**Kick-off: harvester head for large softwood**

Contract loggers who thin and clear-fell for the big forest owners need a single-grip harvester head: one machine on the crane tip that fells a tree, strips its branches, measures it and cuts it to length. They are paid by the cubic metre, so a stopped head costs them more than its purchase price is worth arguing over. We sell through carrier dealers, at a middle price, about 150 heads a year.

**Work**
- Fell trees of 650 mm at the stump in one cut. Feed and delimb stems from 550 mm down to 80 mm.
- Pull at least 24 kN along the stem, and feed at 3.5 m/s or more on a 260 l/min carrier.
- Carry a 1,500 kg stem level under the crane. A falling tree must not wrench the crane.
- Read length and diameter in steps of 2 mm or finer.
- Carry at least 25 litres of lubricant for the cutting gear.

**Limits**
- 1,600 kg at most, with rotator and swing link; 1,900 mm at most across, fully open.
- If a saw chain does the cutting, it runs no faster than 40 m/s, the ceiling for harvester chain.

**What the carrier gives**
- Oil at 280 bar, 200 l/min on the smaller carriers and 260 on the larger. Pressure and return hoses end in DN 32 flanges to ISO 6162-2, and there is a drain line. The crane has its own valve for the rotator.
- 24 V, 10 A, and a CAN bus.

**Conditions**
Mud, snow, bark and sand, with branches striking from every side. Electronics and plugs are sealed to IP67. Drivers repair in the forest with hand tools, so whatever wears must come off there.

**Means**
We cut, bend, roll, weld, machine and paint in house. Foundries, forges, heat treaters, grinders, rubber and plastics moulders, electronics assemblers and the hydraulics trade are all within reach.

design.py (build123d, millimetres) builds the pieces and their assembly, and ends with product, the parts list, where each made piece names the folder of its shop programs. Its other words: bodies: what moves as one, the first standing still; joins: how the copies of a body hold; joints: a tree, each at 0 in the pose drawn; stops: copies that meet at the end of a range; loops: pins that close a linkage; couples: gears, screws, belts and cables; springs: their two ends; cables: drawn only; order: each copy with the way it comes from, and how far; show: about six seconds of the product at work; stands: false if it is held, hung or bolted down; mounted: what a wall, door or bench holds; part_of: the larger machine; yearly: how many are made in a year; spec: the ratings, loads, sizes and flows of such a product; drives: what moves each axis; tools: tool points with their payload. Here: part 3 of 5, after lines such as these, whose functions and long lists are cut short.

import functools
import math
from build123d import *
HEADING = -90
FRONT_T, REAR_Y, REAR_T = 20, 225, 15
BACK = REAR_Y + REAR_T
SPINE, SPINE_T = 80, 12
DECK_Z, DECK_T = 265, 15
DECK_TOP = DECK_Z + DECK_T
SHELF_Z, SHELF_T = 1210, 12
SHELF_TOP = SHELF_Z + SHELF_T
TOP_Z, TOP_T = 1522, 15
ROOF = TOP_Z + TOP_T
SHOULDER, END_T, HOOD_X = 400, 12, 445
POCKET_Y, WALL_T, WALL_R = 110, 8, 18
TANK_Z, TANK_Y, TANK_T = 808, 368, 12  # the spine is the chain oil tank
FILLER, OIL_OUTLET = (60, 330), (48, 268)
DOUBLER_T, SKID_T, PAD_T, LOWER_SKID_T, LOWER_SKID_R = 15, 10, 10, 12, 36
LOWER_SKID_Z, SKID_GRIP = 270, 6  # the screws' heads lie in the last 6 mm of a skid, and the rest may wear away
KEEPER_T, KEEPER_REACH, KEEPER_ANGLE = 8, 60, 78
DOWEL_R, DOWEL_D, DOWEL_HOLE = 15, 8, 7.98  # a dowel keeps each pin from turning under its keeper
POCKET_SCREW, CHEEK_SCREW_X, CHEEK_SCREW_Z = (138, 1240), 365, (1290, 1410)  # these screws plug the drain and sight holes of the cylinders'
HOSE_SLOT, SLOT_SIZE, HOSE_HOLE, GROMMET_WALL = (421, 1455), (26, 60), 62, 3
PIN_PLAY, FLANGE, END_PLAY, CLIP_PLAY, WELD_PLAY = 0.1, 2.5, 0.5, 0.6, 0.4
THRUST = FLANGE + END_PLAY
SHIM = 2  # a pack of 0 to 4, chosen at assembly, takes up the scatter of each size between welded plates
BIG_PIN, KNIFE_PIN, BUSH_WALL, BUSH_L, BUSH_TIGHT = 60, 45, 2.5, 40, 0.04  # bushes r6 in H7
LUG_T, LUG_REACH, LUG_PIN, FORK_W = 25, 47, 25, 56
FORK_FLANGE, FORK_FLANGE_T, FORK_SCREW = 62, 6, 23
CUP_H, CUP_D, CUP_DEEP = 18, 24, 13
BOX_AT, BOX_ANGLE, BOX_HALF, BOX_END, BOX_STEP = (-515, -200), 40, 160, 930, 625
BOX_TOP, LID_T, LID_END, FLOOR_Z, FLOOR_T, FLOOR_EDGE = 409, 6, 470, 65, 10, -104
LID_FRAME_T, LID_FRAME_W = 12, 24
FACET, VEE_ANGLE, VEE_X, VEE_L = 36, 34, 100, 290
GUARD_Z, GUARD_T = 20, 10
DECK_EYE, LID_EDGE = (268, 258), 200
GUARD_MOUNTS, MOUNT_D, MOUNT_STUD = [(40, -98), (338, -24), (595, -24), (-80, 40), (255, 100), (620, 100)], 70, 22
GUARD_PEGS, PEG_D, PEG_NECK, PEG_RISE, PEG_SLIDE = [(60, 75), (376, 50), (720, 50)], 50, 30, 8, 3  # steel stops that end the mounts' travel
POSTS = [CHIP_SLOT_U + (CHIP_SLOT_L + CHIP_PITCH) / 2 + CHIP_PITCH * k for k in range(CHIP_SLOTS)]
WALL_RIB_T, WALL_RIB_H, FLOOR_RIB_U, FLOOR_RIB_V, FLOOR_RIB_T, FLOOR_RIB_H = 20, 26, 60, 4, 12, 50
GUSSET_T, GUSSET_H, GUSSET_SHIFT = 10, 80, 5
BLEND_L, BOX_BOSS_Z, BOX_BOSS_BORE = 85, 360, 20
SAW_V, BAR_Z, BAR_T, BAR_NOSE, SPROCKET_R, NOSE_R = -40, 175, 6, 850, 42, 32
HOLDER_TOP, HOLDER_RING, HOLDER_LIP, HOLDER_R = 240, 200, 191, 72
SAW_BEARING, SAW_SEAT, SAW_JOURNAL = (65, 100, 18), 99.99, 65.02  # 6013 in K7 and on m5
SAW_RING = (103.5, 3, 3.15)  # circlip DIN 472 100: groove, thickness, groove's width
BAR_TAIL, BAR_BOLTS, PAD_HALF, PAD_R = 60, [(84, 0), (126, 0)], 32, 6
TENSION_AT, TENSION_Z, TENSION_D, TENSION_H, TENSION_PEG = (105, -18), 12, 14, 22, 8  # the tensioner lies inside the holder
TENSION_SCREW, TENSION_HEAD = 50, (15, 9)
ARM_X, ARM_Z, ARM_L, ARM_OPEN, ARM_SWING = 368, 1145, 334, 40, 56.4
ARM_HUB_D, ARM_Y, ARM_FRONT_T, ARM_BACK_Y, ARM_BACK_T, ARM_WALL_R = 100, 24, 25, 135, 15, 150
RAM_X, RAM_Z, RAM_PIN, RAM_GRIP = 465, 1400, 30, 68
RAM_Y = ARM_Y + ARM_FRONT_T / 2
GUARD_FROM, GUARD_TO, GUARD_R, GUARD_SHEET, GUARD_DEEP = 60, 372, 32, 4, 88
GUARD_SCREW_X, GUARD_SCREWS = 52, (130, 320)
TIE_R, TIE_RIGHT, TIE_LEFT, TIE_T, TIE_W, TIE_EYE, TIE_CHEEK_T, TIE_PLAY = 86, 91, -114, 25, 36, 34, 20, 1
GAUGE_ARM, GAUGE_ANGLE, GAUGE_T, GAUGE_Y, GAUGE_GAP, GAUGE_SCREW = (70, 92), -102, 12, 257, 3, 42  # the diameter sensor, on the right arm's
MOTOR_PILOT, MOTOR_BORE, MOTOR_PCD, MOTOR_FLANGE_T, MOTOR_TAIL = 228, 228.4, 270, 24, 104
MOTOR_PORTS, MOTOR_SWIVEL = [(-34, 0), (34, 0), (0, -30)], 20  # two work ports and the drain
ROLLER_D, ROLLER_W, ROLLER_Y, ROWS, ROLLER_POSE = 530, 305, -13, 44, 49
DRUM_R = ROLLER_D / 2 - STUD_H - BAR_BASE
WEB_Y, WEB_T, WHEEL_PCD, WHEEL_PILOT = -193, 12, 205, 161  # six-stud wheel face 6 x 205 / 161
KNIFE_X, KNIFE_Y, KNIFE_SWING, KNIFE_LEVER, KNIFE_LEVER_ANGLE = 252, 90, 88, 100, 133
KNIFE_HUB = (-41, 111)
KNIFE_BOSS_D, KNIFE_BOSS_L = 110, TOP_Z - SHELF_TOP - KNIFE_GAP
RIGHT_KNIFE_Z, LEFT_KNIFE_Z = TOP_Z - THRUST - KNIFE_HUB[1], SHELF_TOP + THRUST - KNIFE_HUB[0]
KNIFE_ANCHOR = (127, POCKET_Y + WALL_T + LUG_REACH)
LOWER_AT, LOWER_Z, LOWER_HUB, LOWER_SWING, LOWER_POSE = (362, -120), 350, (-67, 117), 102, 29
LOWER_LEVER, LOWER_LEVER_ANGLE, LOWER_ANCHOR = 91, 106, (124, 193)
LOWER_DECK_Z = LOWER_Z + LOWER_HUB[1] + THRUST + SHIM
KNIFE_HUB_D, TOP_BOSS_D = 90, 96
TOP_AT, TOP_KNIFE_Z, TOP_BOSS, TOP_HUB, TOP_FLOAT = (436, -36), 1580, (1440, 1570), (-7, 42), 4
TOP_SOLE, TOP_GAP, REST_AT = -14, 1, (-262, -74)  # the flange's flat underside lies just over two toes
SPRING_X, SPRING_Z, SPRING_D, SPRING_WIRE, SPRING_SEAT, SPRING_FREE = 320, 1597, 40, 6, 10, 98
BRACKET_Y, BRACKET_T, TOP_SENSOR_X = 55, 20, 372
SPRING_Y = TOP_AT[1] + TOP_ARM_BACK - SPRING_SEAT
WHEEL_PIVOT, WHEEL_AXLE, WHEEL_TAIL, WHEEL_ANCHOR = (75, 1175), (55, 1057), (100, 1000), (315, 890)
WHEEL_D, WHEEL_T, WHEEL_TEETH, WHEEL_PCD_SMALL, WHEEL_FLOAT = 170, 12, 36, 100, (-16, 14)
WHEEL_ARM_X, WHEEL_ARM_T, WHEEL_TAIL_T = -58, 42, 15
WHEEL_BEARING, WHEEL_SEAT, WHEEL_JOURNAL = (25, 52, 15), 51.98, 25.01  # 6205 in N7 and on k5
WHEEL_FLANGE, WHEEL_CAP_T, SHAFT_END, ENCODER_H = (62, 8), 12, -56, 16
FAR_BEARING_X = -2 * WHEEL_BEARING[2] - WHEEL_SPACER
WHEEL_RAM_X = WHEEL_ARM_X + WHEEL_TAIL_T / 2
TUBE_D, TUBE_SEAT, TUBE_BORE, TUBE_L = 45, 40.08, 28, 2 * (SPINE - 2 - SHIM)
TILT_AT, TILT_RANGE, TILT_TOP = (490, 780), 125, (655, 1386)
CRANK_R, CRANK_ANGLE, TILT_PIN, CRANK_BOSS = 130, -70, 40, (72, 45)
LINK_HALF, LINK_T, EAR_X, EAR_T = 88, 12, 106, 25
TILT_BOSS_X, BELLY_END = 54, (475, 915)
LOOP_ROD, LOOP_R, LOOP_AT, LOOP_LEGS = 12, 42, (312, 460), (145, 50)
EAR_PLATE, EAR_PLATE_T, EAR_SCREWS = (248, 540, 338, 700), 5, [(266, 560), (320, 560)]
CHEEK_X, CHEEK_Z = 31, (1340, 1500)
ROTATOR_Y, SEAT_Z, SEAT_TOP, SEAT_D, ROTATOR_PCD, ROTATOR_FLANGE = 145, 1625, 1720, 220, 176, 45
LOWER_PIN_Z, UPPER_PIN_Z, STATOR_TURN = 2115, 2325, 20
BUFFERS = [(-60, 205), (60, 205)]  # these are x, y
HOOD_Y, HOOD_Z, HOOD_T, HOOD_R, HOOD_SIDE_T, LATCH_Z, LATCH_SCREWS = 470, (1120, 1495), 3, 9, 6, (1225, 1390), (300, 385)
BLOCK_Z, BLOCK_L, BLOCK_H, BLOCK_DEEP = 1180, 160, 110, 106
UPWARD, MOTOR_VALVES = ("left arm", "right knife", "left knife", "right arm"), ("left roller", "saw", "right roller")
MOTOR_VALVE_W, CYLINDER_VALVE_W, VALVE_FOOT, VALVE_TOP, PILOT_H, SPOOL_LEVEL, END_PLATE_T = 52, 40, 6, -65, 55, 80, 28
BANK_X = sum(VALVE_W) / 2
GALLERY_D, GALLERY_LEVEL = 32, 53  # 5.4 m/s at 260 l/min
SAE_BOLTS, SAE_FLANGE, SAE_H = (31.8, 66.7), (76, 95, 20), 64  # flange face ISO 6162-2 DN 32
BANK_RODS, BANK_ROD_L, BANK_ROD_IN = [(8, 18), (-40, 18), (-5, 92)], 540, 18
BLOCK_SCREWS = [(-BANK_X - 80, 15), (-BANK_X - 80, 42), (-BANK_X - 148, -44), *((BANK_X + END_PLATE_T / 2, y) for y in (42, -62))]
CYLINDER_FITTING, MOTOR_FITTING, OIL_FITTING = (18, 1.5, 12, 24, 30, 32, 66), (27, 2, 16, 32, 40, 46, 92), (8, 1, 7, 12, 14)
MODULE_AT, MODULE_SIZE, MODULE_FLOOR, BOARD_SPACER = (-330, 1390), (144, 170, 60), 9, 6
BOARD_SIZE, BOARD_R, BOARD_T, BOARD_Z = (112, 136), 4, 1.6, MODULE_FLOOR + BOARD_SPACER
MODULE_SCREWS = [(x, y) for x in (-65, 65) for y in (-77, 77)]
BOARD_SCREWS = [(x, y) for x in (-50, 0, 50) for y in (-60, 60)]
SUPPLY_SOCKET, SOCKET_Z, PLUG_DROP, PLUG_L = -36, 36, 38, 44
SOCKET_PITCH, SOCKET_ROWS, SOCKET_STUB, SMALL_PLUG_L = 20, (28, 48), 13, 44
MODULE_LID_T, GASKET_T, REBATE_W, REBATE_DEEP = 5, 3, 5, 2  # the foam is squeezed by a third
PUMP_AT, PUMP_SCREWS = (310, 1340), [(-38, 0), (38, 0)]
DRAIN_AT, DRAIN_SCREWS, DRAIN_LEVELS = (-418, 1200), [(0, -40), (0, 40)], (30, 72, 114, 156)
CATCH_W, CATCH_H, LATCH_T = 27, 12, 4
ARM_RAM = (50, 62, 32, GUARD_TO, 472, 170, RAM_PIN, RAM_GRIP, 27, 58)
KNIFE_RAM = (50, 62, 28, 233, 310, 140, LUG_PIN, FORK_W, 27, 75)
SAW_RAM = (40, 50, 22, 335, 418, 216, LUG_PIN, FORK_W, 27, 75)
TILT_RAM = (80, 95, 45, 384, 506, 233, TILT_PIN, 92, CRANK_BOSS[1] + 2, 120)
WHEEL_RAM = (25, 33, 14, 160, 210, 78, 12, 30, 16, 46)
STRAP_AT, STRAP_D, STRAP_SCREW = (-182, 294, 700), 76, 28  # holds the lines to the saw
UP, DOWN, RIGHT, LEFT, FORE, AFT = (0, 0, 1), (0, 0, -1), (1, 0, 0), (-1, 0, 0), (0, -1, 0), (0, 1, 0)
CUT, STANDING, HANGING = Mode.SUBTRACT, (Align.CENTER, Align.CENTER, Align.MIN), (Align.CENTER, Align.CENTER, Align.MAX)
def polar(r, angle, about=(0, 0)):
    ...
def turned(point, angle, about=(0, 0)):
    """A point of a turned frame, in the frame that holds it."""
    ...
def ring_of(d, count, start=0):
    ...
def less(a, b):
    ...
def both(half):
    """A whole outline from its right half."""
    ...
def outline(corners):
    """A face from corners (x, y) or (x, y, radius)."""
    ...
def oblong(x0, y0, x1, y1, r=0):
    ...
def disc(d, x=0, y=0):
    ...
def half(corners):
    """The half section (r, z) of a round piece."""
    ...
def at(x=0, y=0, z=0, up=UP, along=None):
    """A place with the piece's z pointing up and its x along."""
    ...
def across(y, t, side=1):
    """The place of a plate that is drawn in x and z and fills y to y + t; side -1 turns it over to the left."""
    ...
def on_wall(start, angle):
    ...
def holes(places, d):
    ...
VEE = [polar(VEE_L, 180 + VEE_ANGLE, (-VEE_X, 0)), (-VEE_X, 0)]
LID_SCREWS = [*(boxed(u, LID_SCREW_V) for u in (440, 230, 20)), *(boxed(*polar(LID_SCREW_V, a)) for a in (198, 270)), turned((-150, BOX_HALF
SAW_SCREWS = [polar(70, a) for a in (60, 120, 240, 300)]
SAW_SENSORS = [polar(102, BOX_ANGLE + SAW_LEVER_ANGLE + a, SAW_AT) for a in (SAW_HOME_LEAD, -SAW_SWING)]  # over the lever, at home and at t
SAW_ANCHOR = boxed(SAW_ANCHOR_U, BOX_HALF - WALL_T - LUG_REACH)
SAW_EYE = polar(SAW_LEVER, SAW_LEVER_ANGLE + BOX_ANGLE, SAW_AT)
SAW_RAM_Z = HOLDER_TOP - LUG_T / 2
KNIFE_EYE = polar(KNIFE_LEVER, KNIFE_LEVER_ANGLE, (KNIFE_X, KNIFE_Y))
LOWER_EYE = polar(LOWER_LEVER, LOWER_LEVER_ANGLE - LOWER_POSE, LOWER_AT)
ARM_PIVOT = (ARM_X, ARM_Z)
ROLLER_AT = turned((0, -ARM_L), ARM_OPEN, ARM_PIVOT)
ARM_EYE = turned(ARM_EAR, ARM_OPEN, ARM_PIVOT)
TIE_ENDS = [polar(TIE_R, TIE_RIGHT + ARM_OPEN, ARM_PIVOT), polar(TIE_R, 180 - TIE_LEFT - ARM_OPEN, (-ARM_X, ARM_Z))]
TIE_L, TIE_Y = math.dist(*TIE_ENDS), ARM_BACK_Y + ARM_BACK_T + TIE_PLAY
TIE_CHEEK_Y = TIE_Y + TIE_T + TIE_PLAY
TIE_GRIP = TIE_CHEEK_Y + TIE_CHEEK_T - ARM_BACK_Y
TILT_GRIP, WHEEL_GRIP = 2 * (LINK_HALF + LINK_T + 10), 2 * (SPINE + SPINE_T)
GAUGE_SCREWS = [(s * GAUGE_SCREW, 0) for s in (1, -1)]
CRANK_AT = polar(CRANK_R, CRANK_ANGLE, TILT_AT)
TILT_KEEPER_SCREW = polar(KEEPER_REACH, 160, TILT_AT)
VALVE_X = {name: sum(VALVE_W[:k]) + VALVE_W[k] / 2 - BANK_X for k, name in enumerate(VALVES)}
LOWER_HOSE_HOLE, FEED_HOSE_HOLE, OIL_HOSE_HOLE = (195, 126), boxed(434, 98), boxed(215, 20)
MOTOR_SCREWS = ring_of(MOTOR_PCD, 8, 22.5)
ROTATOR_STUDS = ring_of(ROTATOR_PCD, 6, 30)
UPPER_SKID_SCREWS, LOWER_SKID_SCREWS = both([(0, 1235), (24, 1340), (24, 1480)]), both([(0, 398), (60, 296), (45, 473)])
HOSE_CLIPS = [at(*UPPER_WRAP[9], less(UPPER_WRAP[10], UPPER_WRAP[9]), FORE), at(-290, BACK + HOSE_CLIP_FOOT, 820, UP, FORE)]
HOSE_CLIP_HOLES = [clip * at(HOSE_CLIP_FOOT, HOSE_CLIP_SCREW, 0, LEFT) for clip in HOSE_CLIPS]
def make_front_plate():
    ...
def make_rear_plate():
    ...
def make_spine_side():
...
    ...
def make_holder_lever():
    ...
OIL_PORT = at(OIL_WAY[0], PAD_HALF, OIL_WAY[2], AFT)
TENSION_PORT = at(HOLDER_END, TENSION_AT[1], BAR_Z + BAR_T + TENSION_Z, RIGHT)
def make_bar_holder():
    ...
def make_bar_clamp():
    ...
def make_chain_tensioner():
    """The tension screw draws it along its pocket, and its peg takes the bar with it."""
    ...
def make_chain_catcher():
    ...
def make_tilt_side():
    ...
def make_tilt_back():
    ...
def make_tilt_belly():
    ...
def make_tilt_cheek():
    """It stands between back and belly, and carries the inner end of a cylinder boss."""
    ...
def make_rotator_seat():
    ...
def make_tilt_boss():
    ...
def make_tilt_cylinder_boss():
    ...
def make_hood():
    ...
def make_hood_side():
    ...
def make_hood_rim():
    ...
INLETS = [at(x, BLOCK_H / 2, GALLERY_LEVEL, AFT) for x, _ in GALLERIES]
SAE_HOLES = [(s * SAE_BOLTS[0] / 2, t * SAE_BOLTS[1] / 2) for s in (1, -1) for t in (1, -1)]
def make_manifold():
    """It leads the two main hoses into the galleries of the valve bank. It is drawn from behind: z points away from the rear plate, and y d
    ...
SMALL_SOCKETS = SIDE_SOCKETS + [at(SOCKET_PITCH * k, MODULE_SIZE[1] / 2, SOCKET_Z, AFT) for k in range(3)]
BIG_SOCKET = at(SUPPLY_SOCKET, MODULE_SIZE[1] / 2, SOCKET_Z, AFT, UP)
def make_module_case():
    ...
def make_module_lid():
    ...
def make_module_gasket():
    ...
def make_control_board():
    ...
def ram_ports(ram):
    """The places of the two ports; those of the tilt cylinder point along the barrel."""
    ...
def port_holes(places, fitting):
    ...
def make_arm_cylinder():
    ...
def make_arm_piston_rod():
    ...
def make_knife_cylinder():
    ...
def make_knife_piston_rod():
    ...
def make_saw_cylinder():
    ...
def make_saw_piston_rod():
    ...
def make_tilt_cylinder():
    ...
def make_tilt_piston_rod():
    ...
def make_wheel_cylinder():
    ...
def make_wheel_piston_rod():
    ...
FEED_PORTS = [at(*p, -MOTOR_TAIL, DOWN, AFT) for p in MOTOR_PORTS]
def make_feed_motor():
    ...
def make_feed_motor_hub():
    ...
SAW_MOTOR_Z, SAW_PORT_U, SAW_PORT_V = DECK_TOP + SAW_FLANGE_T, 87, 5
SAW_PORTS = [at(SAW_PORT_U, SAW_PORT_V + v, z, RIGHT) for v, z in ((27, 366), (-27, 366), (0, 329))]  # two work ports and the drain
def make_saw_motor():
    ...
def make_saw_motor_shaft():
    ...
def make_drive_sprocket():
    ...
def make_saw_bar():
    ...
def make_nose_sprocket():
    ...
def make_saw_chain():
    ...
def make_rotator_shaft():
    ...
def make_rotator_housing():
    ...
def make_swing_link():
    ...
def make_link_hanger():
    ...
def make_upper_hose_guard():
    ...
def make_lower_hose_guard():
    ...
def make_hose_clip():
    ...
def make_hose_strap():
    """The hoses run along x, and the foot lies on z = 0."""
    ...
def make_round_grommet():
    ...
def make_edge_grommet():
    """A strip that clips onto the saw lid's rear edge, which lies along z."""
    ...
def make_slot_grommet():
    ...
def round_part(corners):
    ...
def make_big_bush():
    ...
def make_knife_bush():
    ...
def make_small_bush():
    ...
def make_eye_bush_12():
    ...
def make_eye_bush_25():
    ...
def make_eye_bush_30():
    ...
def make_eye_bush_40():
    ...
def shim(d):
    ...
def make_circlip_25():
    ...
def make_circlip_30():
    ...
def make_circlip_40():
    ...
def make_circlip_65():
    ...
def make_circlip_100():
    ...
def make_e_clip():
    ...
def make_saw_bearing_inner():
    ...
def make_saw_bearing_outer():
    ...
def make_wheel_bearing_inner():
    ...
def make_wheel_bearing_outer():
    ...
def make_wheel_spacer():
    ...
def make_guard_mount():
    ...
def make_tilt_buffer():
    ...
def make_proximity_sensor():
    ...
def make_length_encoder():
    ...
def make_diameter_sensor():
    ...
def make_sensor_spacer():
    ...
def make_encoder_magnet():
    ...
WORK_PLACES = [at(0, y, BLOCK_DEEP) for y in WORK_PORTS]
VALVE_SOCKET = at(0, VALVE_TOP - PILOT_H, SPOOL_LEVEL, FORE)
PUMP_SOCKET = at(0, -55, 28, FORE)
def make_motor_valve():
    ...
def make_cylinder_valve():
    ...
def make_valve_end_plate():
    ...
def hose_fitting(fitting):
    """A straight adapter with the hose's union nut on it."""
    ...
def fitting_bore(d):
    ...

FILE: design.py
def hose_elbow(fitting, long):
    """An adapter with a swivel elbow; the hose leaves along x."""
    d, _, thread, flats, length, *reaches = fitting
    reach, r = reaches[long], d * 0.75
    with BuildPart() as part:
        with BuildLine(Plane.XZ) as way:
            FilletPolyline((0, -thread), (0, reach), (length + 4, reach), radius=r)
        sweep(Plane.XY.offset(-thread) * disc(d), way.wire())
        extrude(hexagon(flats), 10)
        extrude(at(length + 4, 0, reach, LEFT) * hexagon(flats), 16)
        sweep(Plane.XY.offset(-thread) * disc(fitting_bore(d)), way.wire(), mode=CUT)
    return part.part


def make_short_cylinder_elbow():
    return hose_elbow(CYLINDER_FITTING, False)


def make_long_cylinder_elbow():
    return hose_elbow(CYLINDER_FITTING, True)


def make_short_motor_elbow():
    return hose_elbow(MOTOR_FITTING, False)


def make_long_motor_elbow():
    return hose_elbow(MOTOR_FITTING, True)


def make_cylinder_hose_fitting():
    return hose_fitting(CYLINDER_FITTING)


def make_motor_hose_fitting():
    return hose_fitting(MOTOR_FITTING)


def make_oil_hose_fitting():
    return hose_fitting(OIL_FITTING)


def make_tank_gland():
    with BuildPart() as part:
        extrude(hexagon(24), 20)
        extrude(disc(20), -TANK_T)
        holes([(0, 0)], 12)
    return part.part


def make_main_hose_fitting():
    """A flange with the hose's ferrule; its O-ring lies in its own face."""
    w, h, t = SAE_FLANGE
    with BuildPart() as part:
        extrude(oblong(-w / 2, -h / 2, w / 2, h / 2, 20), t)
        revolve(half([(0, t), (22, t), (22, t + 14), (26, t + 16), (26, SAE_H), (0, SAE_H)]), Axis.Z)
        holes([(0, 0)], GALLERY_D)
        holes(SAE_HOLES, 13.5)
    return part.part


def make_filler_cap():
    return round_part([(0, -12), (12, -12), (12, 0), (24, 0), (24, 30, 6), (0, 30)])


def make_grease_nipple():
    return round_part([(0, -8), (5, -8), (5, 0), (11, 0), (11, 16), (8, 16), (8, 5), (2.5, 5), (3.2, 13, 1), (0, 14)])


def make_pin_nipple():
    with BuildPart() as part:
        revolve(half([(0, -6), (5, -6), (5, 0), (2.4, 0), (2.4, 7), (3.2, 9.5, 1), (2, 11), (0, 11)]), Axis.Z)
        extrude(hexagon(11), 4)
    return part.part


def make_chain_oil_pump():
    with BuildPart() as part:
        extrude(oblong(-48, -22, 48, 22, 8), 8)
        extrude(oblong(-26, -55, 26, 55, 8), 56)
        extrude(PUMP_SOCKET * disc(12), SOCKET_STUB)
        holes(PUMP_SCREWS, 9)
    return part.part


DRAIN_PORTS = [at(0, 24, level, AFT) for level in DRAIN_LEVELS]


def make_drain_collector():
    with BuildPart() as part:
        extrude(oblong(-16, -50, 16, 50, 8), 8)
        extrude(oblong(-16, -24, 16, 24, 3), DRAIN_LEVELS[-1] + 18)
        holes(DRAIN_SCREWS, 9)
        port_holes(DRAIN_PORTS, CYLINDER_FITTING)
    return part.part


def make_small_socket():
    return round_part([(0, -10), (6, -10), (6, 0), (8, 0), (8, 3), (6, 3), (6, SOCKET_STUB), (0, SOCKET_STUB)])


def make_small_plug():
    """It is screwed onto a socket that stands on z = 0."""
    return round_part([(6, 5), (7.5, 5), (7.5, 30), (4, SMALL_PLUG_L), (0, SMALL_PLUG_L), (0, SOCKET_STUB), (6, SOCKET_STUB)])


def make_board_spacer():
    with BuildPart() as part:
        extrude(hexagon(5.5), BOARD_SPACER)
        extrude(disc(3), -5)
        extrude(Plane.XY.offset(BOARD_SPACER) * disc(3), -5, mode=CUT)
    return part.part


def make_panel_socket():
    return round_part([(0, -10), (10, -10), (10, 0), (14, 0), (14, 5), (11.5, 5), (11.5, 22), (0, 22)])


def make_cable_plug():
    """Angled; it is screwed onto a socket whose flange lies on z = 0, and the cable leaves along x."""
    with BuildPart() as part:
        revolve(half([(11.5, 8), (14, 8), (14, 26), (12, 26), (12, PLUG_DROP + 12, 6), (0, PLUG_DROP + 12), (0, 22), (11.5, 22)]), Axis.Z)
        extrude(at(0, 0, PLUG_DROP, RIGHT) * disc(22), PLUG_L)
    return part.part


def make_hood_latch():
    """It lies on the hood's side, with x along the product's y, and its bail loops round a catch of the rear plate."""
    a, b = LATCH_SCREWS
    with BuildPart() as part:
        extrude(oblong(a - 14, -22, b + 14, 22, 6), LATCH_T)
        extrude(Plane.XZ * outline([(a + 12, LATCH_T), (b - 12, LATCH_T), (b - 10, 14, 3), (a + 26, 24, 6), (a + 12, 20, 3)]), 16, both=True)
        for y in (-20, 14):
            extrude(Plane.XZ.offset(-y) * outline([(a + 30, 10), (a + 30, 17), (BACK, 6), (REAR_Y - 6, 6), (REAR_Y - 6, 0), (BACK, 0)]), -6)
        extrude(oblong(REAR_Y - 6, -20, REAR_Y, 20), 6)
        extrude(Plane.XY.offset(10) * oblong(a + 20, -20, a + 30, 20), 6)
        holes([(a, 0), (b, 0)], 6.6)
    return part.part


def threaded_rod(d, length):
    return round_part([(0, -length), (d / 2, -length), (d / 2, 0), (0, 0)])


def make_keeper_dowel():
    return round_part([(0, 0), (DOWEL_D / 2, 0), (DOWEL_D / 2, 2 * KEEPER_T), (0, 2 * KEEPER_T)])


def hexagon(flats):
    return outline(ring_of(flats / math.cos(math.pi / 6), 6))


def hex_bolt(d, length):
    flats, head = {8: (13, 5.3), 10: (16, 6.4), 12: (18, 7.5)}[d]
    with BuildPart() as part:
        extrude(hexagon(flats), head)
        extrude(disc(d), -length)
    return part.part


def cap_screw(d, length):
    head, key = {3: (5.5, 2.5), 4: (7, 3), 6: (10, 5), 8: (13, 6), 10: (16, 8), 12: (18, 10), 16: (24, 14)}[d]
    with BuildPart() as part:
        extrude(disc(head), d)
        extrude(disc(d), -length)
        extrude(Plane.XY.offset(d) * hexagon(key), -d / 2, mode=CUT)
    return part.part


def sunk_screw(d, length):
    with BuildPart() as part:
        revolve(half([(0, 0), (1.12 * d, 0), (d / 2, -0.62 * d), (d / 2, -length), (0, -length)]), Axis.Z)
        extrude(hexagon(d * 2 / 3), -d / 3, mode=CUT)
    return part.part


def nut(d, flats, height):
    with BuildPart() as part:
        extrude(hexagon(flats), height)
        holes([(0, 0)], d)
    return part.part


# Places of the moving links
SIDES = (1, -1)
BOX = at(*BOX_AT, 0, UP, (*polar(1, BOX_ANGLE), 0))
SAW = BOX * Pos(0, SAW_V, 0)
TOWER = at(0, ROTATOR_Y, 0)
STATOR = TOWER * Rot(0, 0, STATOR_TURN)
MANIFOLD = at(0, BACK, BLOCK_Z, AFT)
MODULE = at(MODULE_AT[0], BACK, MODULE_AT[1], AFT)
PUMP = at(PUMP_AT[0], BACK, PUMP_AT[1], AFT)
DRAIN = at(DRAIN_AT[0], BACK, DRAIN_AT[1], AFT)


def upright(x):
    """The place of a plate that is drawn in y and z, with its left face at x."""
    return at(x, 0, 0, RIGHT)


def paired(x, t):
    return [upright(x), upright(-x - t)]


def on_arm(side, y, t):
    return across(y, t, side) * Pos(*ARM_PIVOT) * Rot(0, 0, ARM_OPEN)


def on_motor(side, z=0):
    return at(side * ROLLER_AT[0], ARM_Y - z, ROLLER_AT[1], FORE) * Rot(0, 0, side * ARM_OPEN)


def on_roller(side, y):
    return at(side * ROLLER_AT[0], y, ROLLER_AT[1], FORE) * Rot(0, 0, ROLLER_POSE)


def tooth_bars(side):
    middle = on_roller(side, ROLLER_Y - ROLLER_W / 2)
    return [middle * Rot(0, 0, 360 * k / ROWS) * at(0, DRUM_R, 0, (1 - 2 * (k % 2), 0, 0), (0, 0, 2 * (k % 2) - 1)) for k in range(ROWS)]


def on_wheel(x, up=RIGHT):
    return at(x, *WHEEL_AXLE, up)

# Each cylinder: base pin, rod pin, and the way in which its pins and ports point
RAMS = {"right arm": ((RAM_X, RAM_Y, RAM_Z), (ARM_EYE[0], RAM_Y, ARM_EYE[1]), AFT),
        "left arm": ((-RAM_X, RAM_Y, RAM_Z), (-ARM_EYE[0], RAM_Y, ARM_EYE[1]), AFT),
        "right knife": ((-KNIFE_ANCHOR[0], KNIFE_ANCHOR[1], RIGHT_KNIFE_Z), (*KNIFE_EYE, RIGHT_KNIFE_Z), UP),
        "left knife": ((*KNIFE_ANCHOR, LEFT_KNIFE_Z), (-KNIFE_EYE[0], KNIFE_EYE[1], LEFT_KNIFE_Z), UP),
        "lower knife": ((*LOWER_ANCHOR, LOWER_Z), (*LOWER_EYE, LOWER_Z), UP),
        "bar feed": ((*SAW_ANCHOR, SAW_RAM_Z), (*SAW_EYE, SAW_RAM_Z), UP),
        "tilt": ((0, *TILT_TOP), (0, *CRANK_AT), RIGHT),
        "wheel": ((WHEEL_RAM_X, *WHEEL_ANCHOR), (WHEEL_RAM_X, *WHEEL_TAIL), RIGHT)}
ARMS, KNIVES = ("right arm", "left arm"), ("right knife", "left knife", "lower knife")
RAM_SIZES = {"right arm": ARM_RAM, "left arm": ARM_RAM, "right knife": KNIFE_RAM, "left knife": KNIFE_RAM, "lower knife": KNIFE_RAM, "bar feed": SAW_RAM, "tilt": TILT_RAM, "wheel": WHEEL_RAM}


def ram_way(name):
    return tuple(Vector(less(RAMS[name][1], RAMS[name][0])).normalized())


def ram(name, end):
    return at(*RAMS[name][end], ram_way(name), RAMS[name][2])


def ram_eye(name, end):
    return at(*RAMS[name][end], RAMS[name][2])


def ram_port(name, k):
    return ram(name, 0) * ram_ports(RAM_SIZES[name])[k]


def swivelled(place, way):
    """The place of an elbow on a port, turned to let its hose out along the way."""
    up = Plane(place).z_dir
    return at(*place.position, tuple(up), tuple(Vector(way) - up * up.dot(Vector(way))))


def valve_elbow(name, long):
    """The short one takes the port on the side to which the hoses leave; those of the rollers point outward."""
    x, up = VALVE_X[name], name in UPWARD
    return swivelled(MANIFOLD * Pos(x, 0, 0) * WORK_PLACES[up != long], (math.copysign(0.8, x) * ("roller" in name and not long), 0, 1 if up else -1))


def feed_elbow(side, k):
    return on_motor(side) * FEED_PORTS[k] * Rot(0, 0, -side * MOTOR_SWIVEL)


# Each pin with a head: the place under the head
FORKS = [(n, e) for n in (*KNIVES, "bar feed") for e in (0, 1)]
FORK_PINS = [at(*RAMS[n][e], UP if n in KNIVES else DOWN, tuple(Vector(ram_way(n)) * (1 - 2 * e))) * Pos(0, 0, FORK_W / 2) for n, e in FORKS]
RAM_PINS = [at(RAMS[n][e][0], (0, RAM_Y + RAM_GRIP / 2)[e], RAMS[n][e][2], (FORE, AFT)[e]) for n in ARMS for e in (0, 1)]
TIE_PINS = [at(x, ARM_BACK_Y + TIE_GRIP, z, AFT) for x, z in TIE_ENDS]
SMALL_PINS = [at(*RAMS["wheel"][e], (1 - 2 * e, 0, 0)) * Pos(0, 0, WHEEL_RAM[7] / 2) for e in (0, 1)]
CRANK_PIN, TILT_TOP_PIN = at(TILT_RAM[7] / 2, *CRANK_AT, RIGHT), at(TILT_GRIP / 2, *TILT_TOP, RIGHT)
WHEEL_ARM_PIN, LOWER_PIN = at(WHEEL_GRIP / 2, *WHEEL_PIVOT, RIGHT), at(*LOWER_AT, LOWER_DECK_Z + DECK_T)
NIPPLES = [p * Pos(0, 0, FORK_FLANGE_T) for p in FORK_PINS] + [p * Pos(0, 0, CUP_H - CUP_DEEP) for p in (*RAM_PINS, *TIE_PINS, TILT_TOP_PIN, CRANK_PIN)]
NIPPLES += [LOWER_PIN * Pos(0, 0, LOWER_HEAD[1] - CUP_DEEP)]
KEEPERS = [at(s * ARM_X, -DOUBLER_T, ARM_Z, FORE) * Rot(0, 0, 90 - s * (90 - KEEPER_ANGLE)) for s in SIDES]
KEEPERS += [at(s * KNIFE_X, KNIFE_Y, ROOF, UP, AFT) for s in SIDES]
KEEPERS += [at(EAR_X + EAR_T, *TILT_AT, RIGHT, (0, *less(TILT_KEEPER_SCREW, TILT_AT)))]
CAPS = [at(*LOWER_AT, DECK_Z, DOWN), at(*TOP_AT, TOP_BOSS[0] - THRUST, DOWN), at(EAR_X + EAR_T - TILT_PIN_L, *TILT_AT, LEFT)]
KNIFE_HUBS = [((KNIFE_X, KNIFE_Y), RIGHT_KNIFE_Z, KNIFE_HUB), ((-KNIFE_X, KNIFE_Y), LEFT_KNIFE_Z, KNIFE_HUB), (LOWER_AT, LOWER_Z, LOWER_HUB), (TOP_AT, 0, TOP_BOSS)]
KNIFE_SHIMS = [at(KNIFE_X, KNIFE_Y, SHELF_TOP + KNIFE_BOSS_L), at(-KNIFE_X, KNIFE_Y, TOP_Z - KNIFE_BOSS_L, DOWN), at(*LOWER_AT, LOWER_DECK_Z, DOWN)]
POCKET_SCREWS = [at(x, POCKET_Y, z, FORE) for x, z in (*both([POCKET_SCREW]), *zip((CHEEK_SCREW_X, -CHEEK_SCREW_X), CHEEK_SCREW_Z))]
SENSORS = [at(TOP_SENSOR_X, -5, SPRING_Z, AFT), *(at(*p, HOLDER_TOP + 4) for p in SAW_SENSORS)]
SENSOR_NUTS = [at(TOP_SENSOR_X, BRACKET_Y, SPRING_Z, FORE), *(at(*p, DECK_TOP) for p in SAW_SENSORS)]
GAUGE = at(ARM_X, GAUGE_Y + GAUGE_GAP, ARM_Z, AFT)
GAUGE_WAY = polar(1, GAUGE_ANGLE + ARM_OPEN)
STRAP = at(STRAP_AT[0], BACK, STRAP_AT[2], AFT, UP)
LATCHES = [at(s * HOOD_X, 0, z, (s, 0, 0), AFT) for s in SIDES for z in LATCH_Z]

# The fittings on both ends of each hose, and the plugs on both ends of each lead
ELBOW_RAMS = {"right knife": AFT, "left knife": AFT, "wheel": (0, 1, 2)}
STRAIGHT_RAMS = [name for name in RAMS if name not in ELBOW_RAMS]
RAM_FITTINGS = {name: [swivelled(ram_port(name, k), ELBOW_RAMS[name]) if name in ELBOW_RAMS else ram_port(name, k) for k in (0, 1)] for name in RAMS}
SOCKETS = [MODULE * place for place in SMALL_SOCKETS]
COIL_SOCKETS = [MANIFOLD * Pos(x, 0, 0) * VALVE_SOCKET for x in VALVE_X.values()] + [PUMP * PUMP_SOCKET]


def clip_on(pin, d, grip):
    return pin * Pos(0, 0, -grip - CLIP_PLAY - 0.05 - clip_sizes(d)[2])


def shim_on(pin, grip):
    return pin * Pos(0, 0, -grip - SHIM)


def copies(piece, places):
    return [place * piece for place in places]


if __name__ == "__main__":
    assembly = Compound(children=[
        across(0, FRONT_T) * make_front_plate(),  # Front plate-1
        across(REAR_Y, REAR_T) * make_rear_plate(),  # Rear plate-1
        *copies(make_spine_side(), paired(SPINE, SPINE_T)),  # Spine side
        at(z=DECK_Z) * make_saw_deck(),  # Saw deck-1
        at(z=SHELF_Z) * make_shelf(),  # Shelf-1
        at(z=TOP_Z) * make_top_plate(),  # Top plate-1
        upright(SHOULDER - END_T) * make_right_end_wall(),  # Right end wall-1
        upright(-SHOULDER) * make_left_end_wall(),  # Left end wall-1
        across(POCKET_Y, WALL_T) * make_pocket_wall(),  # Pocket wall-1
        across(POCKET_Y, WALL_T) * make_right_pocket_cheek(),  # Right pocket cheek-1
        across(POCKET_Y, WALL_T, -1) * make_left_pocket_cheek(),  # Left pocket cheek-1
        *copies(make_post_web(), paired(42, WALL_T)),  # Post web
        *copies(hex_bolt(8, 10), POCKET_SCREWS),  # Pocket screw
        across(RAM_GRIP - 15, 15) * make_right_cylinder_ear(),  # Right cylinder ear-1
        across(RAM_GRIP - 15, 15, -1) * make_left_cylinder_ear(),  # Left cylinder ear-1
        *copies(make_knife_lug(), [at(0, 0, RIGHT_KNIFE_Z + LUG_T / 2, DOWN, LEFT), at(z=LEFT_KNIFE_Z - LUG_T / 2)]),  # Knife lug
        at(z=LOWER_Z - LUG_T / 2) * make_lower_knife_lug(),  # Lower knife lug-1
        BOX * Pos(0, 0, HOLDER_TOP - LUG_T) * make_saw_lug(),  # Saw lug-1
        *copies(make_pivot_doubler(), [across(-DOUBLER_T, DOUBLER_T, s) for s in SIDES]),  # Pivot doubler
        across(-SKID_T, SKID_T) * make_upper_skid(),  # Upper skid-1
        at(z=LOWER_SKID_Z) * make_lower_skid(),  # Lower skid-1
        *copies(sunk_screw(8, 16), [at(x, -SKID_GRIP, z, FORE) for x, z in UPPER_SKID_SCREWS + LOWER_SKID_SCREWS]),  # Skid screw
        *copies(make_stop_pad(), [at(x, 0, z, FORE, UP) for x, z in ((392, 1285), (-396, 1425))]),  # Stop pad
        on_wall(VEE[1], VEE_ANGLE) * Pos(-128, 368) * make_oval_pad(),  # Oval pad-1
        at(0, FRONT_T + 6, 882, (0, -1, 1)) * make_chute(),  # Chute-1
        at(z=TANK_Z) * make_spine_roof(),  # Spine roof-1
        at(z=TANK_Z) * make_tank_roof(),  # Tank roof-1
        *copies(make_tank_wall(), [across(TANK_Y, TANK_T, s) for s in SIDES]),  # Tank wall
        *copies(make_tilt_ear(), paired(EAR_X, EAR_T)),  # Tilt ear
        at(-EAR_X - EAR_T - LOOP_ROD / 2, *LOOP_AT, RIGHT) * make_hose_loop(),  # Hose loop-1
        upright(-EAR_X - EAR_T - EAR_PLATE_T) * make_ear_plate(),  # Ear plate-1
        *copies(hex_bolt(8, 16), [at(-EAR_X - EAR_T - EAR_PLATE_T, *p, LEFT) for p in EAR_SCREWS]),  # Ear plate screw
        upright(-LUG_T / 2) * make_tilt_crank(),  # Tilt crank-1
        at(-CRANK_BOSS[1] / 2, *CRANK_AT, RIGHT) * make_crank_boss(),  # Crank boss-1
        upright(WHEEL_ARM_X) * make_wheel_lug(),  # Wheel lug-1
        *copies(make_knife_wall(), [on_wall((VEE_X, 0), -VEE_ANGLE) * Pos(0, 0, -WALL_T), on_wall((196, 222), -45)]),  # Knife wall
        at(z=LOWER_DECK_Z) * make_knife_deck(),  # Knife deck-1
        across(BRACKET_Y, BRACKET_T) * make_spring_bracket(),  # Spring bracket-1
        upright(0) * make_knife_stop(),  # Knife stop-1
        upright(REST_AT[0]) * make_knife_rest(),  # Knife rest-1
        *copies(make_knife_boss(), [at(KNIFE_X, KNIFE_Y, SHELF_TOP), at(-KNIFE_X, KNIFE_Y, TOP_Z - KNIFE_BOSS_L)]),  # Knife boss
        at(*TOP_AT, TOP_BOSS[0]) * make_top_boss(),  # Top boss-1
        BOX * make_back_wall(),  # Back wall-1
        BOX * make_nose_wall(),  # Nose wall-1
        at() * make_front_wall(),  # Front wall-1
        BOX * Pos(0, 0, FLOOR_Z) * make_saw_floor(),  # Saw floor-1
        BOX * across(FLOOR_RIB_V, FLOOR_RIB_T) * make_floor_rib(),  # Floor rib-1
        *copies(make_floor_gusset(), [BOX * upright(u + GUSSET_SHIFT) for u in POSTS]),  # Floor gusset
        *copies(make_wall_rib(), [BOX * upright(u - WALL_RIB_T / 2) for u in POSTS]),  # Wall rib
        BOX * Location(nose_facet(2)) * Pos(0, BOX_BOSS_Z) * make_box_boss(),  # Box boss-1
        at(z=BOX_TOP - LID_FRAME_T) * make_lid_frame(),  # Lid frame-1
        BOX * on_wall(nose_middle(4), 90 + 4 * FACET) * Pos(0, 0, 8) * make_box_horn(),  # Box horn-1
        at(z=BOX_TOP) * make_saw_lid(),  # Saw lid-1
        at(-222, LID_EDGE, BOX_TOP, RIGHT) * make_edge_grommet(),  # Edge grommet-1
        *copies(hex_bolt(8, 16), [at(*p, BOX_TOP + LID_T) for p in LID_SCREWS]),  # Lid screw
        BOX * Pos(0, 0, GUARD_Z) * make_bottom_guard(),  # Bottom guard-1
        *copies(make_guard_peg(), [BOX * at(*p, GUARD_Z + GUARD_T) for p in GUARD_PEGS]),  # Guard peg
        *copies(make_guard_mount(), [BOX * at(*p, GUARD_Z + GUARD_T) for p in GUARD_MOUNTS]),  # Guard mount
        *copies(nut(10, 16, 8.4), [BOX * at(*p, FLOOR_Z + FLOOR_T) for p in GUARD_MOUNTS]),  # Mount nut
        *copies(sunk_screw(10, 25), [BOX * at(*p, GUARD_Z, DOWN) for p in GUARD_MOUNTS]),  # Guard screw
        *copies(make_tilt_buffer(), [at(*p, ROOF) for p in BUFFERS]),  # Tilt buffer
        at(*FILLER, TANK_Z + TANK_T) * make_filler_cap(),  # Filler cap-1
        at(*OIL_OUTLET, TANK_Z + TANK_T) * make_tank_gland(),  # Tank gland-1
        *copies(make_round_grommet(), [at(*OIL_HOSE_HOLE, DECK_Z), at(*LOWER_HOSE_HOLE, LOWER_DECK_Z)]),  # Round grommet
        *copies(make_slot_grommet(), [at(x, BACK, z, FORE) for x, z in both([HOSE_SLOT])]),  # Slot grommet
        at(TOP_AT[0] + TOP_BOSS_D / 2, TOP_AT[1], TOP_BOSS[0] + 65, RIGHT) * make_grease_nipple(),  # Grease nipple-1

        *copies(make_arm_hub(), [at(s * ARM_X, FRONT_T + THRUST, ARM_Z, AFT) for s in SIDES]),  # Arm hub
        *copies(make_arm_front(), [on_arm(s, ARM_Y, ARM_FRONT_T) for s in SIDES]),  # Arm front
        *copies(make_arm_wall(), [on_arm(s, ARM_Y + ARM_FRONT_T, ARM_BACK_Y - ARM_Y - ARM_FRONT_T) for s in SIDES]),  # Arm wall
        on_arm(1, ARM_BACK_Y, ARM_BACK_T) * make_right_arm_back(),  # Right arm back-1
        on_arm(-1, ARM_BACK_Y, ARM_BACK_T) * make_left_arm_back(),  # Left arm back-1
        *copies(make_big_bush(), [at(s * ARM_X, y, ARM_Z, up) for s in SIDES for y, up in ((FRONT_T + THRUST, FORE), (REAR_Y - SHIM - THRUST, AFT))]),  # Big bush
        *copies(shim(BIG_PIN), [at(s * ARM_X, REAR_Y, ARM_Z, FORE) for s in SIDES]),  # Shim 60
        *copies(make_arm_pin(), KEEPERS[:2]),  # Arm pin
        at(TIE_ENDS[1][0], TIE_Y + TIE_T, TIE_ENDS[1][1], FORE, (TIE_ENDS[0][0] - TIE_ENDS[1][0], 0, TIE_ENDS[0][1] - TIE_ENDS[1][1])) * make_tie_rod(),  # Tie rod-1
        *copies(make_tie_cheek(), [on_arm(s, TIE_CHEEK_Y, TIE_CHEEK_T) * Rot(0, 0, angle) for s, angle in zip(SIDES, (TIE_RIGHT, TIE_LEFT))]),  # Tie cheek
        at(ARM_X, 0, ARM_Z, (-GAUGE_WAY[1], 0, GAUGE_WAY[0]), (GAUGE_WAY[0], 0, GAUGE_WAY[1])) * Pos(0, 0, -GAUGE_T / 2) * make_sensor_arm(),  # Sensor arm-1
        GAUGE * make_diameter_sensor(),  # Diameter sensor-1
        *copies(make_sensor_spacer(), [at(ARM_X + x, BACK, ARM_Z + z, AFT) for x, z in GAUGE_SCREWS]),  # Sensor spacer
        *copies(cap_screw(6, 35), [GAUGE * Pos(*p, 4) for p in GAUGE_SCREWS]),  # Sensor screw
        *copies(make_eye_bush_30(), [ram_eye(n, 1) for n in ARMS] + [at(x, TIE_Y + TIE_T / 2, z, AFT) for x, z in TIE_ENDS]),  # Eye bush 30
        *copies(make_arm_cylinder(), [ram(n, 0) for n in ARMS]),  # Arm cylinder
        *copies(make_arm_piston_rod(), [ram(n, 1) for n in ARMS]),  # Arm piston rod
        *copies(make_cylinder_guard(), [ram(n, 0) for n in ARMS]),  # Cylinder guard
        *copies(make_guard_foot(), [ram(n, 0) * Pos(0, 0, GUARD_TO) for n in ARMS]),  # Guard foot
        *copies(hex_bolt(10, 16), [ram(n, 0) * at(GUARD_SCREW_X, s * (GUARD_R + GUARD_SHEET), z, (0, s, 0)) for n in ARMS for s in SIDES for z in GUARD_SCREWS]),  # Cylinder guard screw
        *copies(make_arm_cylinder_pin(), RAM_PINS),  # Arm cylinder pin
        *copies(make_tie_pin(), TIE_PINS),  # Tie pin
        *copies(shim(RAM_PIN), [shim_on(p, RAM_GRIP) for p in RAM_PINS] + [shim_on(p, TIE_GRIP) for p in TIE_PINS]),  # Shim 30
        *copies(make_circlip_30(), [clip_on(p, RAM_PIN, RAM_GRIP + SHIM) for p in RAM_PINS] + [clip_on(p, RAM_PIN, TIE_GRIP + SHIM) for p in TIE_PINS]),  # Circlip 30
        *copies(make_feed_motor(), [on_motor(s) for s in SIDES]),  # Feed motor
        *copies(make_feed_motor_hub(), [on_roller(s, ARM_Y) for s in SIDES]),  # Feed motor hub
        *copies(cap_screw(16, 45), [on_motor(s, MOTOR_FLANGE_T) * Pos(*p) for s in SIDES for p in MOTOR_SCREWS]),  # Motor screw
        *copies(make_roller_drum(), [on_roller(s, ROLLER_Y) for s in SIDES]),  # Roller drum
        *copies(make_roller_web(), [on_roller(s, WEB_Y) for s in SIDES]),  # Roller web
        *copies(make_roller_lip(), [on_roller(s, ROLLER_Y - ROLLER_W) for s in SIDES]),  # Roller lip
        *copies(make_tooth_bar(), tooth_bars(1) + tooth_bars(-1)),  # Tooth bar
        *copies(nut(20, 30, 18), [on_roller(s, WEB_Y - WEB_T) * Pos(*p) for s in SIDES for p in ring_of(WHEEL_PCD, 6)]),  # Wheel nut

        at(KNIFE_X, KNIFE_Y, RIGHT_KNIFE_Z) * make_right_knife(),  # Right knife-1
        at(-KNIFE_X, KNIFE_Y, LEFT_KNIFE_Z) * make_left_knife(),  # Left knife-1
        at(*LOWER_AT, LOWER_Z) * Rot(0, 0, -LOWER_POSE) * make_lower_knife(),  # Lower knife-1
        at(*TOP_AT, TOP_KNIFE_Z) * make_top_knife(),  # Top knife-1
        *copies(make_knife_bush(), [at(*p, z + end, up) for p, z, hub in KNIFE_HUBS for end, up in zip(hub, (DOWN, UP))]),  # Knife bush
        *copies(shim(KNIFE_PIN), KNIFE_SHIMS),  # Shim 45
        *copies(make_knife_pin(), KEEPERS[2:4]),  # Knife pin
        LOWER_PIN * make_lower_knife_pin(),  # Lower knife pin-1
        at(*TOP_AT, TOP_KNIFE_Z + TOP_HUB[1]) * make_top_knife_pin(),  # Top knife pin-1
        *copies(make_pin_cap(), CAPS),  # Pin cap
        *copies(sunk_screw(12, 35), [p * Pos(0, 0, 11) for p in CAPS]),  # Cap screw
        *copies(make_pin_keeper(), KEEPERS),  # Pin keeper
        *copies(make_keeper_dowel(), [p * Pos(-DOWEL_R, 0, -KEEPER_T) for p in KEEPERS]),  # Keeper dowel
        *copies(hex_bolt(12, 25), [p * Pos(0, 0, KEEPER_T) for p in KEEPERS]),  # Pin screw
        *copies(hex_bolt(12, 20), [p * Pos(KEEPER_REACH, 0, KEEPER_T) for p in KEEPERS]),  # Keeper screw
        at(SPRING_X, SPRING_Y, SPRING_Z, AFT) * make_knife_spring(),  # Knife spring-1
        at(SPRING_X, BRACKET_Y + BRACKET_T, SPRING_Z, AFT) * cap_screw(16, 130),  # Spring bolt-1
        *copies(make_knife_cylinder(), [ram(n, 0) for n in KNIVES]),  # Knife cylinder
        *copies(make_knife_piston_rod(), [ram(n, 1) for n in KNIVES]),  # Knife piston rod
        *copies(make_fork_pin(), FORK_PINS),  # Fork pin
        *copies(hex_bolt(8, 16), [p * Pos(FORK_SCREW, 0, FORK_FLANGE_T) for p in FORK_PINS]),  # Fork pin screw
        *copies(make_eye_bush_25(), [ram_eye(n, e) for n, e in FORKS]),  # Eye bush 25
        *copies(make_pin_nipple(), NIPPLES),  # Pin nipple

        at(WHEEL_ARM_X, *WHEEL_PIVOT, RIGHT) * make_wheel_arm(),  # Wheel arm-1
        at(-TUBE_L / 2, *WHEEL_PIVOT, RIGHT) * make_wheel_arm_tube(),  # Wheel arm tube-1
        *copies(make_small_bush(), [at(s * TUBE_L / 2, *WHEEL_PIVOT, (s, 0, 0)) for s in SIDES]),  # Small bush
        WHEEL_ARM_PIN * make_wheel_arm_pin(),  # Wheel arm pin-1
        *copies(shim(LUG_PIN), [*(at(s * SPINE, *WHEEL_PIVOT, (-s, 0, 0)) for s in SIDES), shim_on(WHEEL_ARM_PIN, WHEEL_GRIP)]),  # Shim 25
        clip_on(WHEEL_ARM_PIN, LUG_PIN, WHEEL_GRIP + SHIM) * make_circlip_25(),  # Circlip 25-1
        *copies(make_wheel_bearing_inner(), [on_wheel(x) for x in (-WHEEL_BEARING[2], FAR_BEARING_X)]),  # Wheel bearing inner
        *copies(make_wheel_bearing_outer(), [on_wheel(x) for x in (-WHEEL_BEARING[2], FAR_BEARING_X)]),  # Wheel bearing outer
        on_wheel(-WHEEL_BEARING[2], LEFT) * make_wheel_spacer(),  # Wheel spacer-1
        on_wheel(0) * make_wheel_shaft(),  # Wheel shaft-1
        on_wheel(FAR_BEARING_X, LEFT) * nut(20, 30, 10),  # Shaft nut-1
        on_wheel(-WHEEL_T / 2) * make_measuring_wheel(),  # Measuring wheel-1
        on_wheel(WHEEL_T / 2 + WHEEL_FLANGE[1]) * make_wheel_cap(),  # Wheel cap-1
        *copies(cap_screw(8, 40), [on_wheel(WHEEL_T / 2 + WHEEL_FLANGE[1] + WHEEL_CAP_T) * Pos(*p) for p in ring_of(WHEEL_PCD_SMALL, 3)]),  # Wheel screw
        *copies(nut(8, 13, 6.8), [on_wheel(-WHEEL_T / 2, LEFT) * Pos(*p) for p in ring_of(WHEEL_PCD_SMALL, 3)]),  # Wheel screw nut
        *copies(make_encoder_magnet(), [on_wheel(SHAFT_END, LEFT), at(ARM_X, GAUGE_Y, ARM_Z, AFT)]),  # Encoder magnet
        on_wheel(WHEEL_ARM_X, LEFT) * make_length_encoder(),  # Length encoder-1
        *copies(cap_screw(4, 10), [on_wheel(WHEEL_ARM_X - 4, LEFT) * Pos(*p) for p in ENCODER_SCREWS]),  # Encoder screw
        ram("wheel", 0) * make_wheel_cylinder(),  # Wheel cylinder-1
        ram("wheel", 1) * make_wheel_piston_rod(),  # Wheel piston rod-1
        *copies(make_eye_bush_12(), [ram_eye("wheel", e) for e in (0, 1)]),  # Eye bush 12
        *copies(make_small_pin(), SMALL_PINS),  # Small pin
        *copies(make_e_clip(), [clip_on(p, 12, WHEEL_RAM[7]) for p in SMALL_PINS]),  # E-clip

        SAW * make_saw_hub(),  # Saw hub-1
        SAW * make_saw_motor(),  # Saw motor-1
        SAW * make_saw_motor_shaft(),  # Saw motor shaft-1
        *copies(cap_screw(12, 40), [SAW * Pos(*p, SAW_MOTOR_Z + 14) for p in SAW_SCREWS]),  # Saw motor screw
        *copies(make_saw_bearing_inner(), [SAW * Pos(0, 0, HOLDER_RING + k * SAW_BEARING[2]) for k in (0, 1)]),  # Saw bearing inner
        *copies(make_saw_bearing_outer(), [SAW * Pos(0, 0, HOLDER_RING + k * SAW_BEARING[2]) for k in (0, 1)]),  # Saw bearing outer
        SAW * Pos(0, 0, HOLDER_RING - 2.55) * make_circlip_65(),  # Circlip 65-1
        SAW * Pos(0, 0, HOLDER_RING - 0.05 - SAW_RING[1]) * make_circlip_100(),  # Circlip 100-1
        SAW * make_bar_holder(),  # Bar holder-1
        SAW * Pos(0, 0, HOLDER_TOP - LUG_T) * make_holder_lever(),  # Holder lever-1
        SAW * Pos(0, 0, BAR_Z - 5) * make_drive_sprocket(),  # Drive sprocket-1
        SAW * Pos(0, 0, BAR_Z - 10) * make_chain_catcher(),  # Chain catcher-1
        SAW * at(0, 0, BAR_Z - 10, DOWN) * hex_bolt(10, 20),  # Sprocket screw-1
        SAW * Pos(0, 0, BAR_Z) * make_saw_bar(),  # Saw bar-1
        SAW * Pos(BAR_NOSE, 0, BAR_Z + 2) * make_nose_sprocket(),  # Nose sprocket-1
        SAW * Pos(0, 0, BAR_Z - 1) * make_saw_chain(),  # Saw chain-1
        SAW * Pos(0, 0, BAR_Z - 10) * make_bar_clamp(),  # Bar clamp-1
        *copies(hex_bolt(12, 35), [SAW * at(*p, BAR_Z - 10, DOWN) for p in BAR_BOLTS]),  # Bar screw
        SAW * Pos(*TENSION_AT, BAR_Z + BAR_T) * make_chain_tensioner(),  # Chain tensioner-1
        SAW * TENSION_PORT * Pos(0, 0, -TENSION_HEAD[1]) * cap_screw(8, TENSION_SCREW),  # Tension screw-1

        SAW * OIL_PORT * make_oil_hose_fitting(),  # Oil hose fitting-1
        ram("bar feed", 0) * make_saw_cylinder(),  # Saw cylinder-1
        ram("bar feed", 1) * make_saw_piston_rod(),  # Saw piston rod-1
        *copies(make_proximity_sensor(), SENSORS),  # Proximity sensor
        *copies(nut(18, 24, 4), SENSOR_NUTS),  # Sensor nut

        MANIFOLD * make_manifold(),  # Manifold-1
        *copies(cap_screw(10, 120), [MANIFOLD * Pos(*p, BLOCK_DEEP) for p in BLOCK_SCREWS]),  # Manifold screw
        *copies(make_motor_valve(), [MANIFOLD * Pos(VALVE_X[n], 0, 0) for n in MOTOR_VALVES]),  # Motor valve
        *copies(make_cylinder_valve(), [MANIFOLD * Pos(VALVE_X[n], 0, 0) for n in RAMS]),  # Cylinder valve
        MANIFOLD * make_valve_end_plate(),  # Valve end plate-1
        *copies(threaded_rod(12, BANK_ROD_L), [MANIFOLD * at(BANK_ROD_L - BANK_ROD_IN - BANK_X, *p, RIGHT) for p in BANK_RODS]),  # Valve rod
        *copies(nut(12, 18, 10.8), [MANIFOLD * at(BANK_X + END_PLATE_T, *p, RIGHT) for p in BANK_RODS]),  # Valve rod nut
        *copies(make_main_hose_fitting(), [MANIFOLD * p for p in INLETS]),  # Main hose fitting
        *copies(cap_screw(12, 40), [MANIFOLD * inlet * Pos(*p, SAE_FLANGE[2]) for inlet in INLETS for p in SAE_HOLES]),  # Flange screw
        *copies(make_short_motor_elbow(), [valve_elbow(n, False) for n in MOTOR_VALVES] + [feed_elbow(s, k) for s in SIDES for k in (0, 1)]),  # Short motor elbow
        *copies(make_long_motor_elbow(), [valve_elbow(n, True) for n in MOTOR_VALVES]),  # Long motor elbow
        *copies(make_short_cylinder_elbow(), [valve_elbow(n, False) for n in RAMS] + [p for n in ELBOW_RAMS for p in RAM_FITTINGS[n]]),  # Short cylinder elbow
        *copies(make_long_cylinder_elbow(), [valve_elbow(n, True) for n in RAMS] + [feed_elbow(s, 2) for s in SIDES]),  # Long cylinder elbow
        *copies(make_cylinder_hose_fitting(), [p for n in STRAIGHT_RAMS for p in RAM_FITTINGS[n]] + [SAW * SAW_PORTS[2]] + [DRAIN * p for p in DRAIN_PORTS]),  # Cylinder hose fitting
        *copies(make_motor_hose_fitting(), [SAW * p for p in SAW_PORTS[:2]]),  # Motor hose fitting
        PUMP * make_chain_oil_pump(),  # Chain oil pump-1
        *copies(cap_screw(8, 20), [PUMP * Pos(*p, 8) for p in PUMP_SCREWS] + [DRAIN * Pos(*p, 8) for p in DRAIN_SCREWS]),  # Foot screw
        DRAIN * make_drain_collector(),  # Drain collector-1
        MODULE * make_module_case(),  # Module case-1
        *copies(make_board_spacer(), [MODULE * Pos(*p, MODULE_FLOOR) for p in BOARD_SCREWS]),  # Board spacer
        MODULE * Pos(0, 0, BOARD_Z) * make_control_board(),  # Control board-1
        *copies(cap_screw(3, 6), [MODULE * Pos(*p, BOARD_Z + BOARD_T) for p in BOARD_SCREWS]),  # Board screw
        MODULE * BIG_SOCKET * make_panel_socket(),  # Panel socket-1
        *copies(make_small_socket(), SOCKETS),  # Small socket
        MODULE * BIG_SOCKET * make_cable_plug(),  # Cable plug-1
        *copies(make_small_plug(), SOCKETS + COIL_SOCKETS),  # Small plug
        MODULE * Pos(0, 0, MODULE_SIZE[2] - REBATE_DEEP) * make_module_gasket(),  # Module gasket-1
        MODULE * Pos(0, 0, MODULE_SIZE[2]) * make_module_lid(),  # Module lid-1
        *copies(cap_screw(6, 75), [MODULE * Pos(*p, MODULE_SIZE[2] + MODULE_LID_T) for p in MODULE_SCREWS]),  # Module screw
        at() * make_hood(),  # Hood-1
        *copies(make_hood_side(), paired(HOOD_X - HOOD_SIDE_T, HOOD_SIDE_T)),  # Hood side
        *copies(make_hood_rim(), paired(HOOD_X, 20)),  # Hood rim
        *copies(make_hood_latch(), LATCHES),  # Hood latch
        *copies(cap_screw(6, 10), [p * Pos(y, 0, LATCH_T) for p in LATCHES for y in LATCH_SCREWS]),  # Latch screw

        *copies(make_tilt_side(), paired(LINK_HALF, LINK_T)),  # Tilt side
        at() * make_tilt_back(),  # Tilt back-1
        at() * make_tilt_belly(),  # Tilt belly-1
        *copies(make_tilt_cheek(), paired(CHEEK_X + 2, LINK_T)),  # Tilt cheek
        TOWER * Pos(0, 0, SEAT_Z) * make_rotator_seat(),  # Rotator seat-1
        *copies(make_tilt_boss(), [at(s * TILT_BOSS_X, *TILT_AT, (s, 0, 0)) for s in SIDES]),  # Tilt boss
        *copies(make_tilt_cylinder_boss(), [at(s * CHEEK_X, *TILT_TOP, (s, 0, 0)) for s in SIDES]),  # Tilt cylinder boss
        *copies(make_big_bush(), [at(s * (EAR_X - SHIM - THRUST), *TILT_AT, (s, 0, 0)) for s in SIDES]),  # Big bush
        *copies(shim(BIG_PIN), [at(s * EAR_X, *TILT_AT, (-s, 0, 0)) for s in SIDES]),  # Shim 60
        KEEPERS[4] * make_tilt_pin(),  # Tilt pin-1
        ram("tilt", 0) * make_tilt_cylinder(),  # Tilt cylinder-1
        ram("tilt", 1) * make_tilt_piston_rod(),  # Tilt piston rod-1
        TILT_TOP_PIN * make_tilt_cylinder_pin(),  # Tilt cylinder pin-1
        CRANK_PIN * make_crank_pin(),  # Crank pin-1
        ram_eye("tilt", 1) * make_eye_bush_40(),  # Eye bush 40-1
        shim_on(TILT_TOP_PIN, TILT_GRIP) * shim(TILT_PIN),  # Shim 40-1
        *copies(make_circlip_40(), [clip_on(TILT_TOP_PIN, TILT_PIN, TILT_GRIP + SHIM), clip_on(CRANK_PIN, TILT_PIN, TILT_RAM[7])]),  # Circlip 40
        *copies(threaded_rod(16, 90), [TOWER * Pos(*p, SEAT_TOP + 65) for p in ROTATOR_STUDS]),  # Rotator stud
        *copies(nut(16, 24, 14.8), [TOWER * Pos(*p, SEAT_TOP + ROTATOR_FLANGE) for p in ROTATOR_STUDS]),  # Rotator nut
        TOWER * make_rotator_shaft(),  # Rotator shaft-1
        STATOR * make_rotator_housing(),  # Rotator housing-1
        STATOR * make_swing_link(),  # Swing link-1
        STATOR * make_link_hanger(),  # Link hanger-1
        at() * make_upper_hose_guard(),  # Upper hose guard-1
        at() * make_lower_hose_guard(),  # Lower hose guard-1
        *copies(make_hose_clip(), HOSE_CLIPS),  # Hose clip
        STRAP * make_hose_strap(),  # Hose strap-1
        *copies(hex_bolt(8, 16), [p * Pos(0, 0, 8) for p in HOSE_CLIP_HOLES] + [STRAP * Pos(s * STRAP_SCREW, 0, 8) for s in SIDES]),  # Hose clip screw
    ]).locate(Pos(0, 0, -GUARD_Z) * Rot(0, 0, HEADING))


def faced(v):
    """A direction of the layout, once the head is turned."""
    x, y, z = v
    return [round(c, 4) for c in (*turned((x, y), HEADING), z)]


def placed(point):
    return faced(less(point, (0, 0, GUARD_Z)))


def some(name, *numbers):
    return [f"{name}-{n}" for n in numbers]


def every(name, count, first=1):
    return some(name, *range(first, first + count))


def one(*names):
    return [f"{name}-1" for name in names]


def put(names, way=UP, travel=300):
    return {"put": [names] if isinstance(names, str) else names, "from": faced(way), "travel": travel}


def led(names, *path, **more):
    return {"put": [names] if isinstance(names, str) else names, "path": [faced(move) for move in path], **more}


def swung(place, axis, angle):
    return {"at": placed(place), "axis": faced(axis), "angle": angle}


def group(name, *steps):
    return {"group": name, "steps": list(steps)}


def listed(steps):
    """All the copies that some steps put."""
    return [name for step in steps for name in (listed(step["steps"]) if "group" in step else step["put"]) if name[0] != "@"]


def join(kind, held, *others):
    return [[a, b, kind] for a in ([held] if isinstance(held, str) else held) for b in others]


def hinge(name, on, place, axis, span=None, **more):
    return {"name": name, "type": "hinge", "on": on, "moves": name, "at": placed(place), "axis": faced(axis), **({"range": span} if span else {}), **more}


def made(names, finish, material="structural steel S355", **more):
    return {name: {"folder": name.lower().replace(" ", "_"), "material": material, "finish": finish, **more} for name in names.split(", ")}


def bought(name, finish, grams=None, material="steel", **more):
    return {"bought": name, "finish": finish, "material": material, **({"grams": grams} if grams else {}), **more}


def thread(male, d, pitch, start, end):
    return {"male": male, "d": d, "pitch": pitch, "from": [round(c, 3) for c in start], "to": [round(c, 3) for c in end]}


def stud(d, pitch, z0, z1):
    return [thread(True, d, pitch, (0, 0, z0), (0, 0, z1))]


def socket_thread(place):
    return [thread(True, 12, 1, (place * Pos(0, 0, SOCKET_STUB)).position, (place * Pos(0, 0, 3)).position)]


def port_threads(places, d, pitch, length, *_):
    return [thread(False, d, pitch, place.position, (place * Pos(0, 0, -length)).position) for place in places]
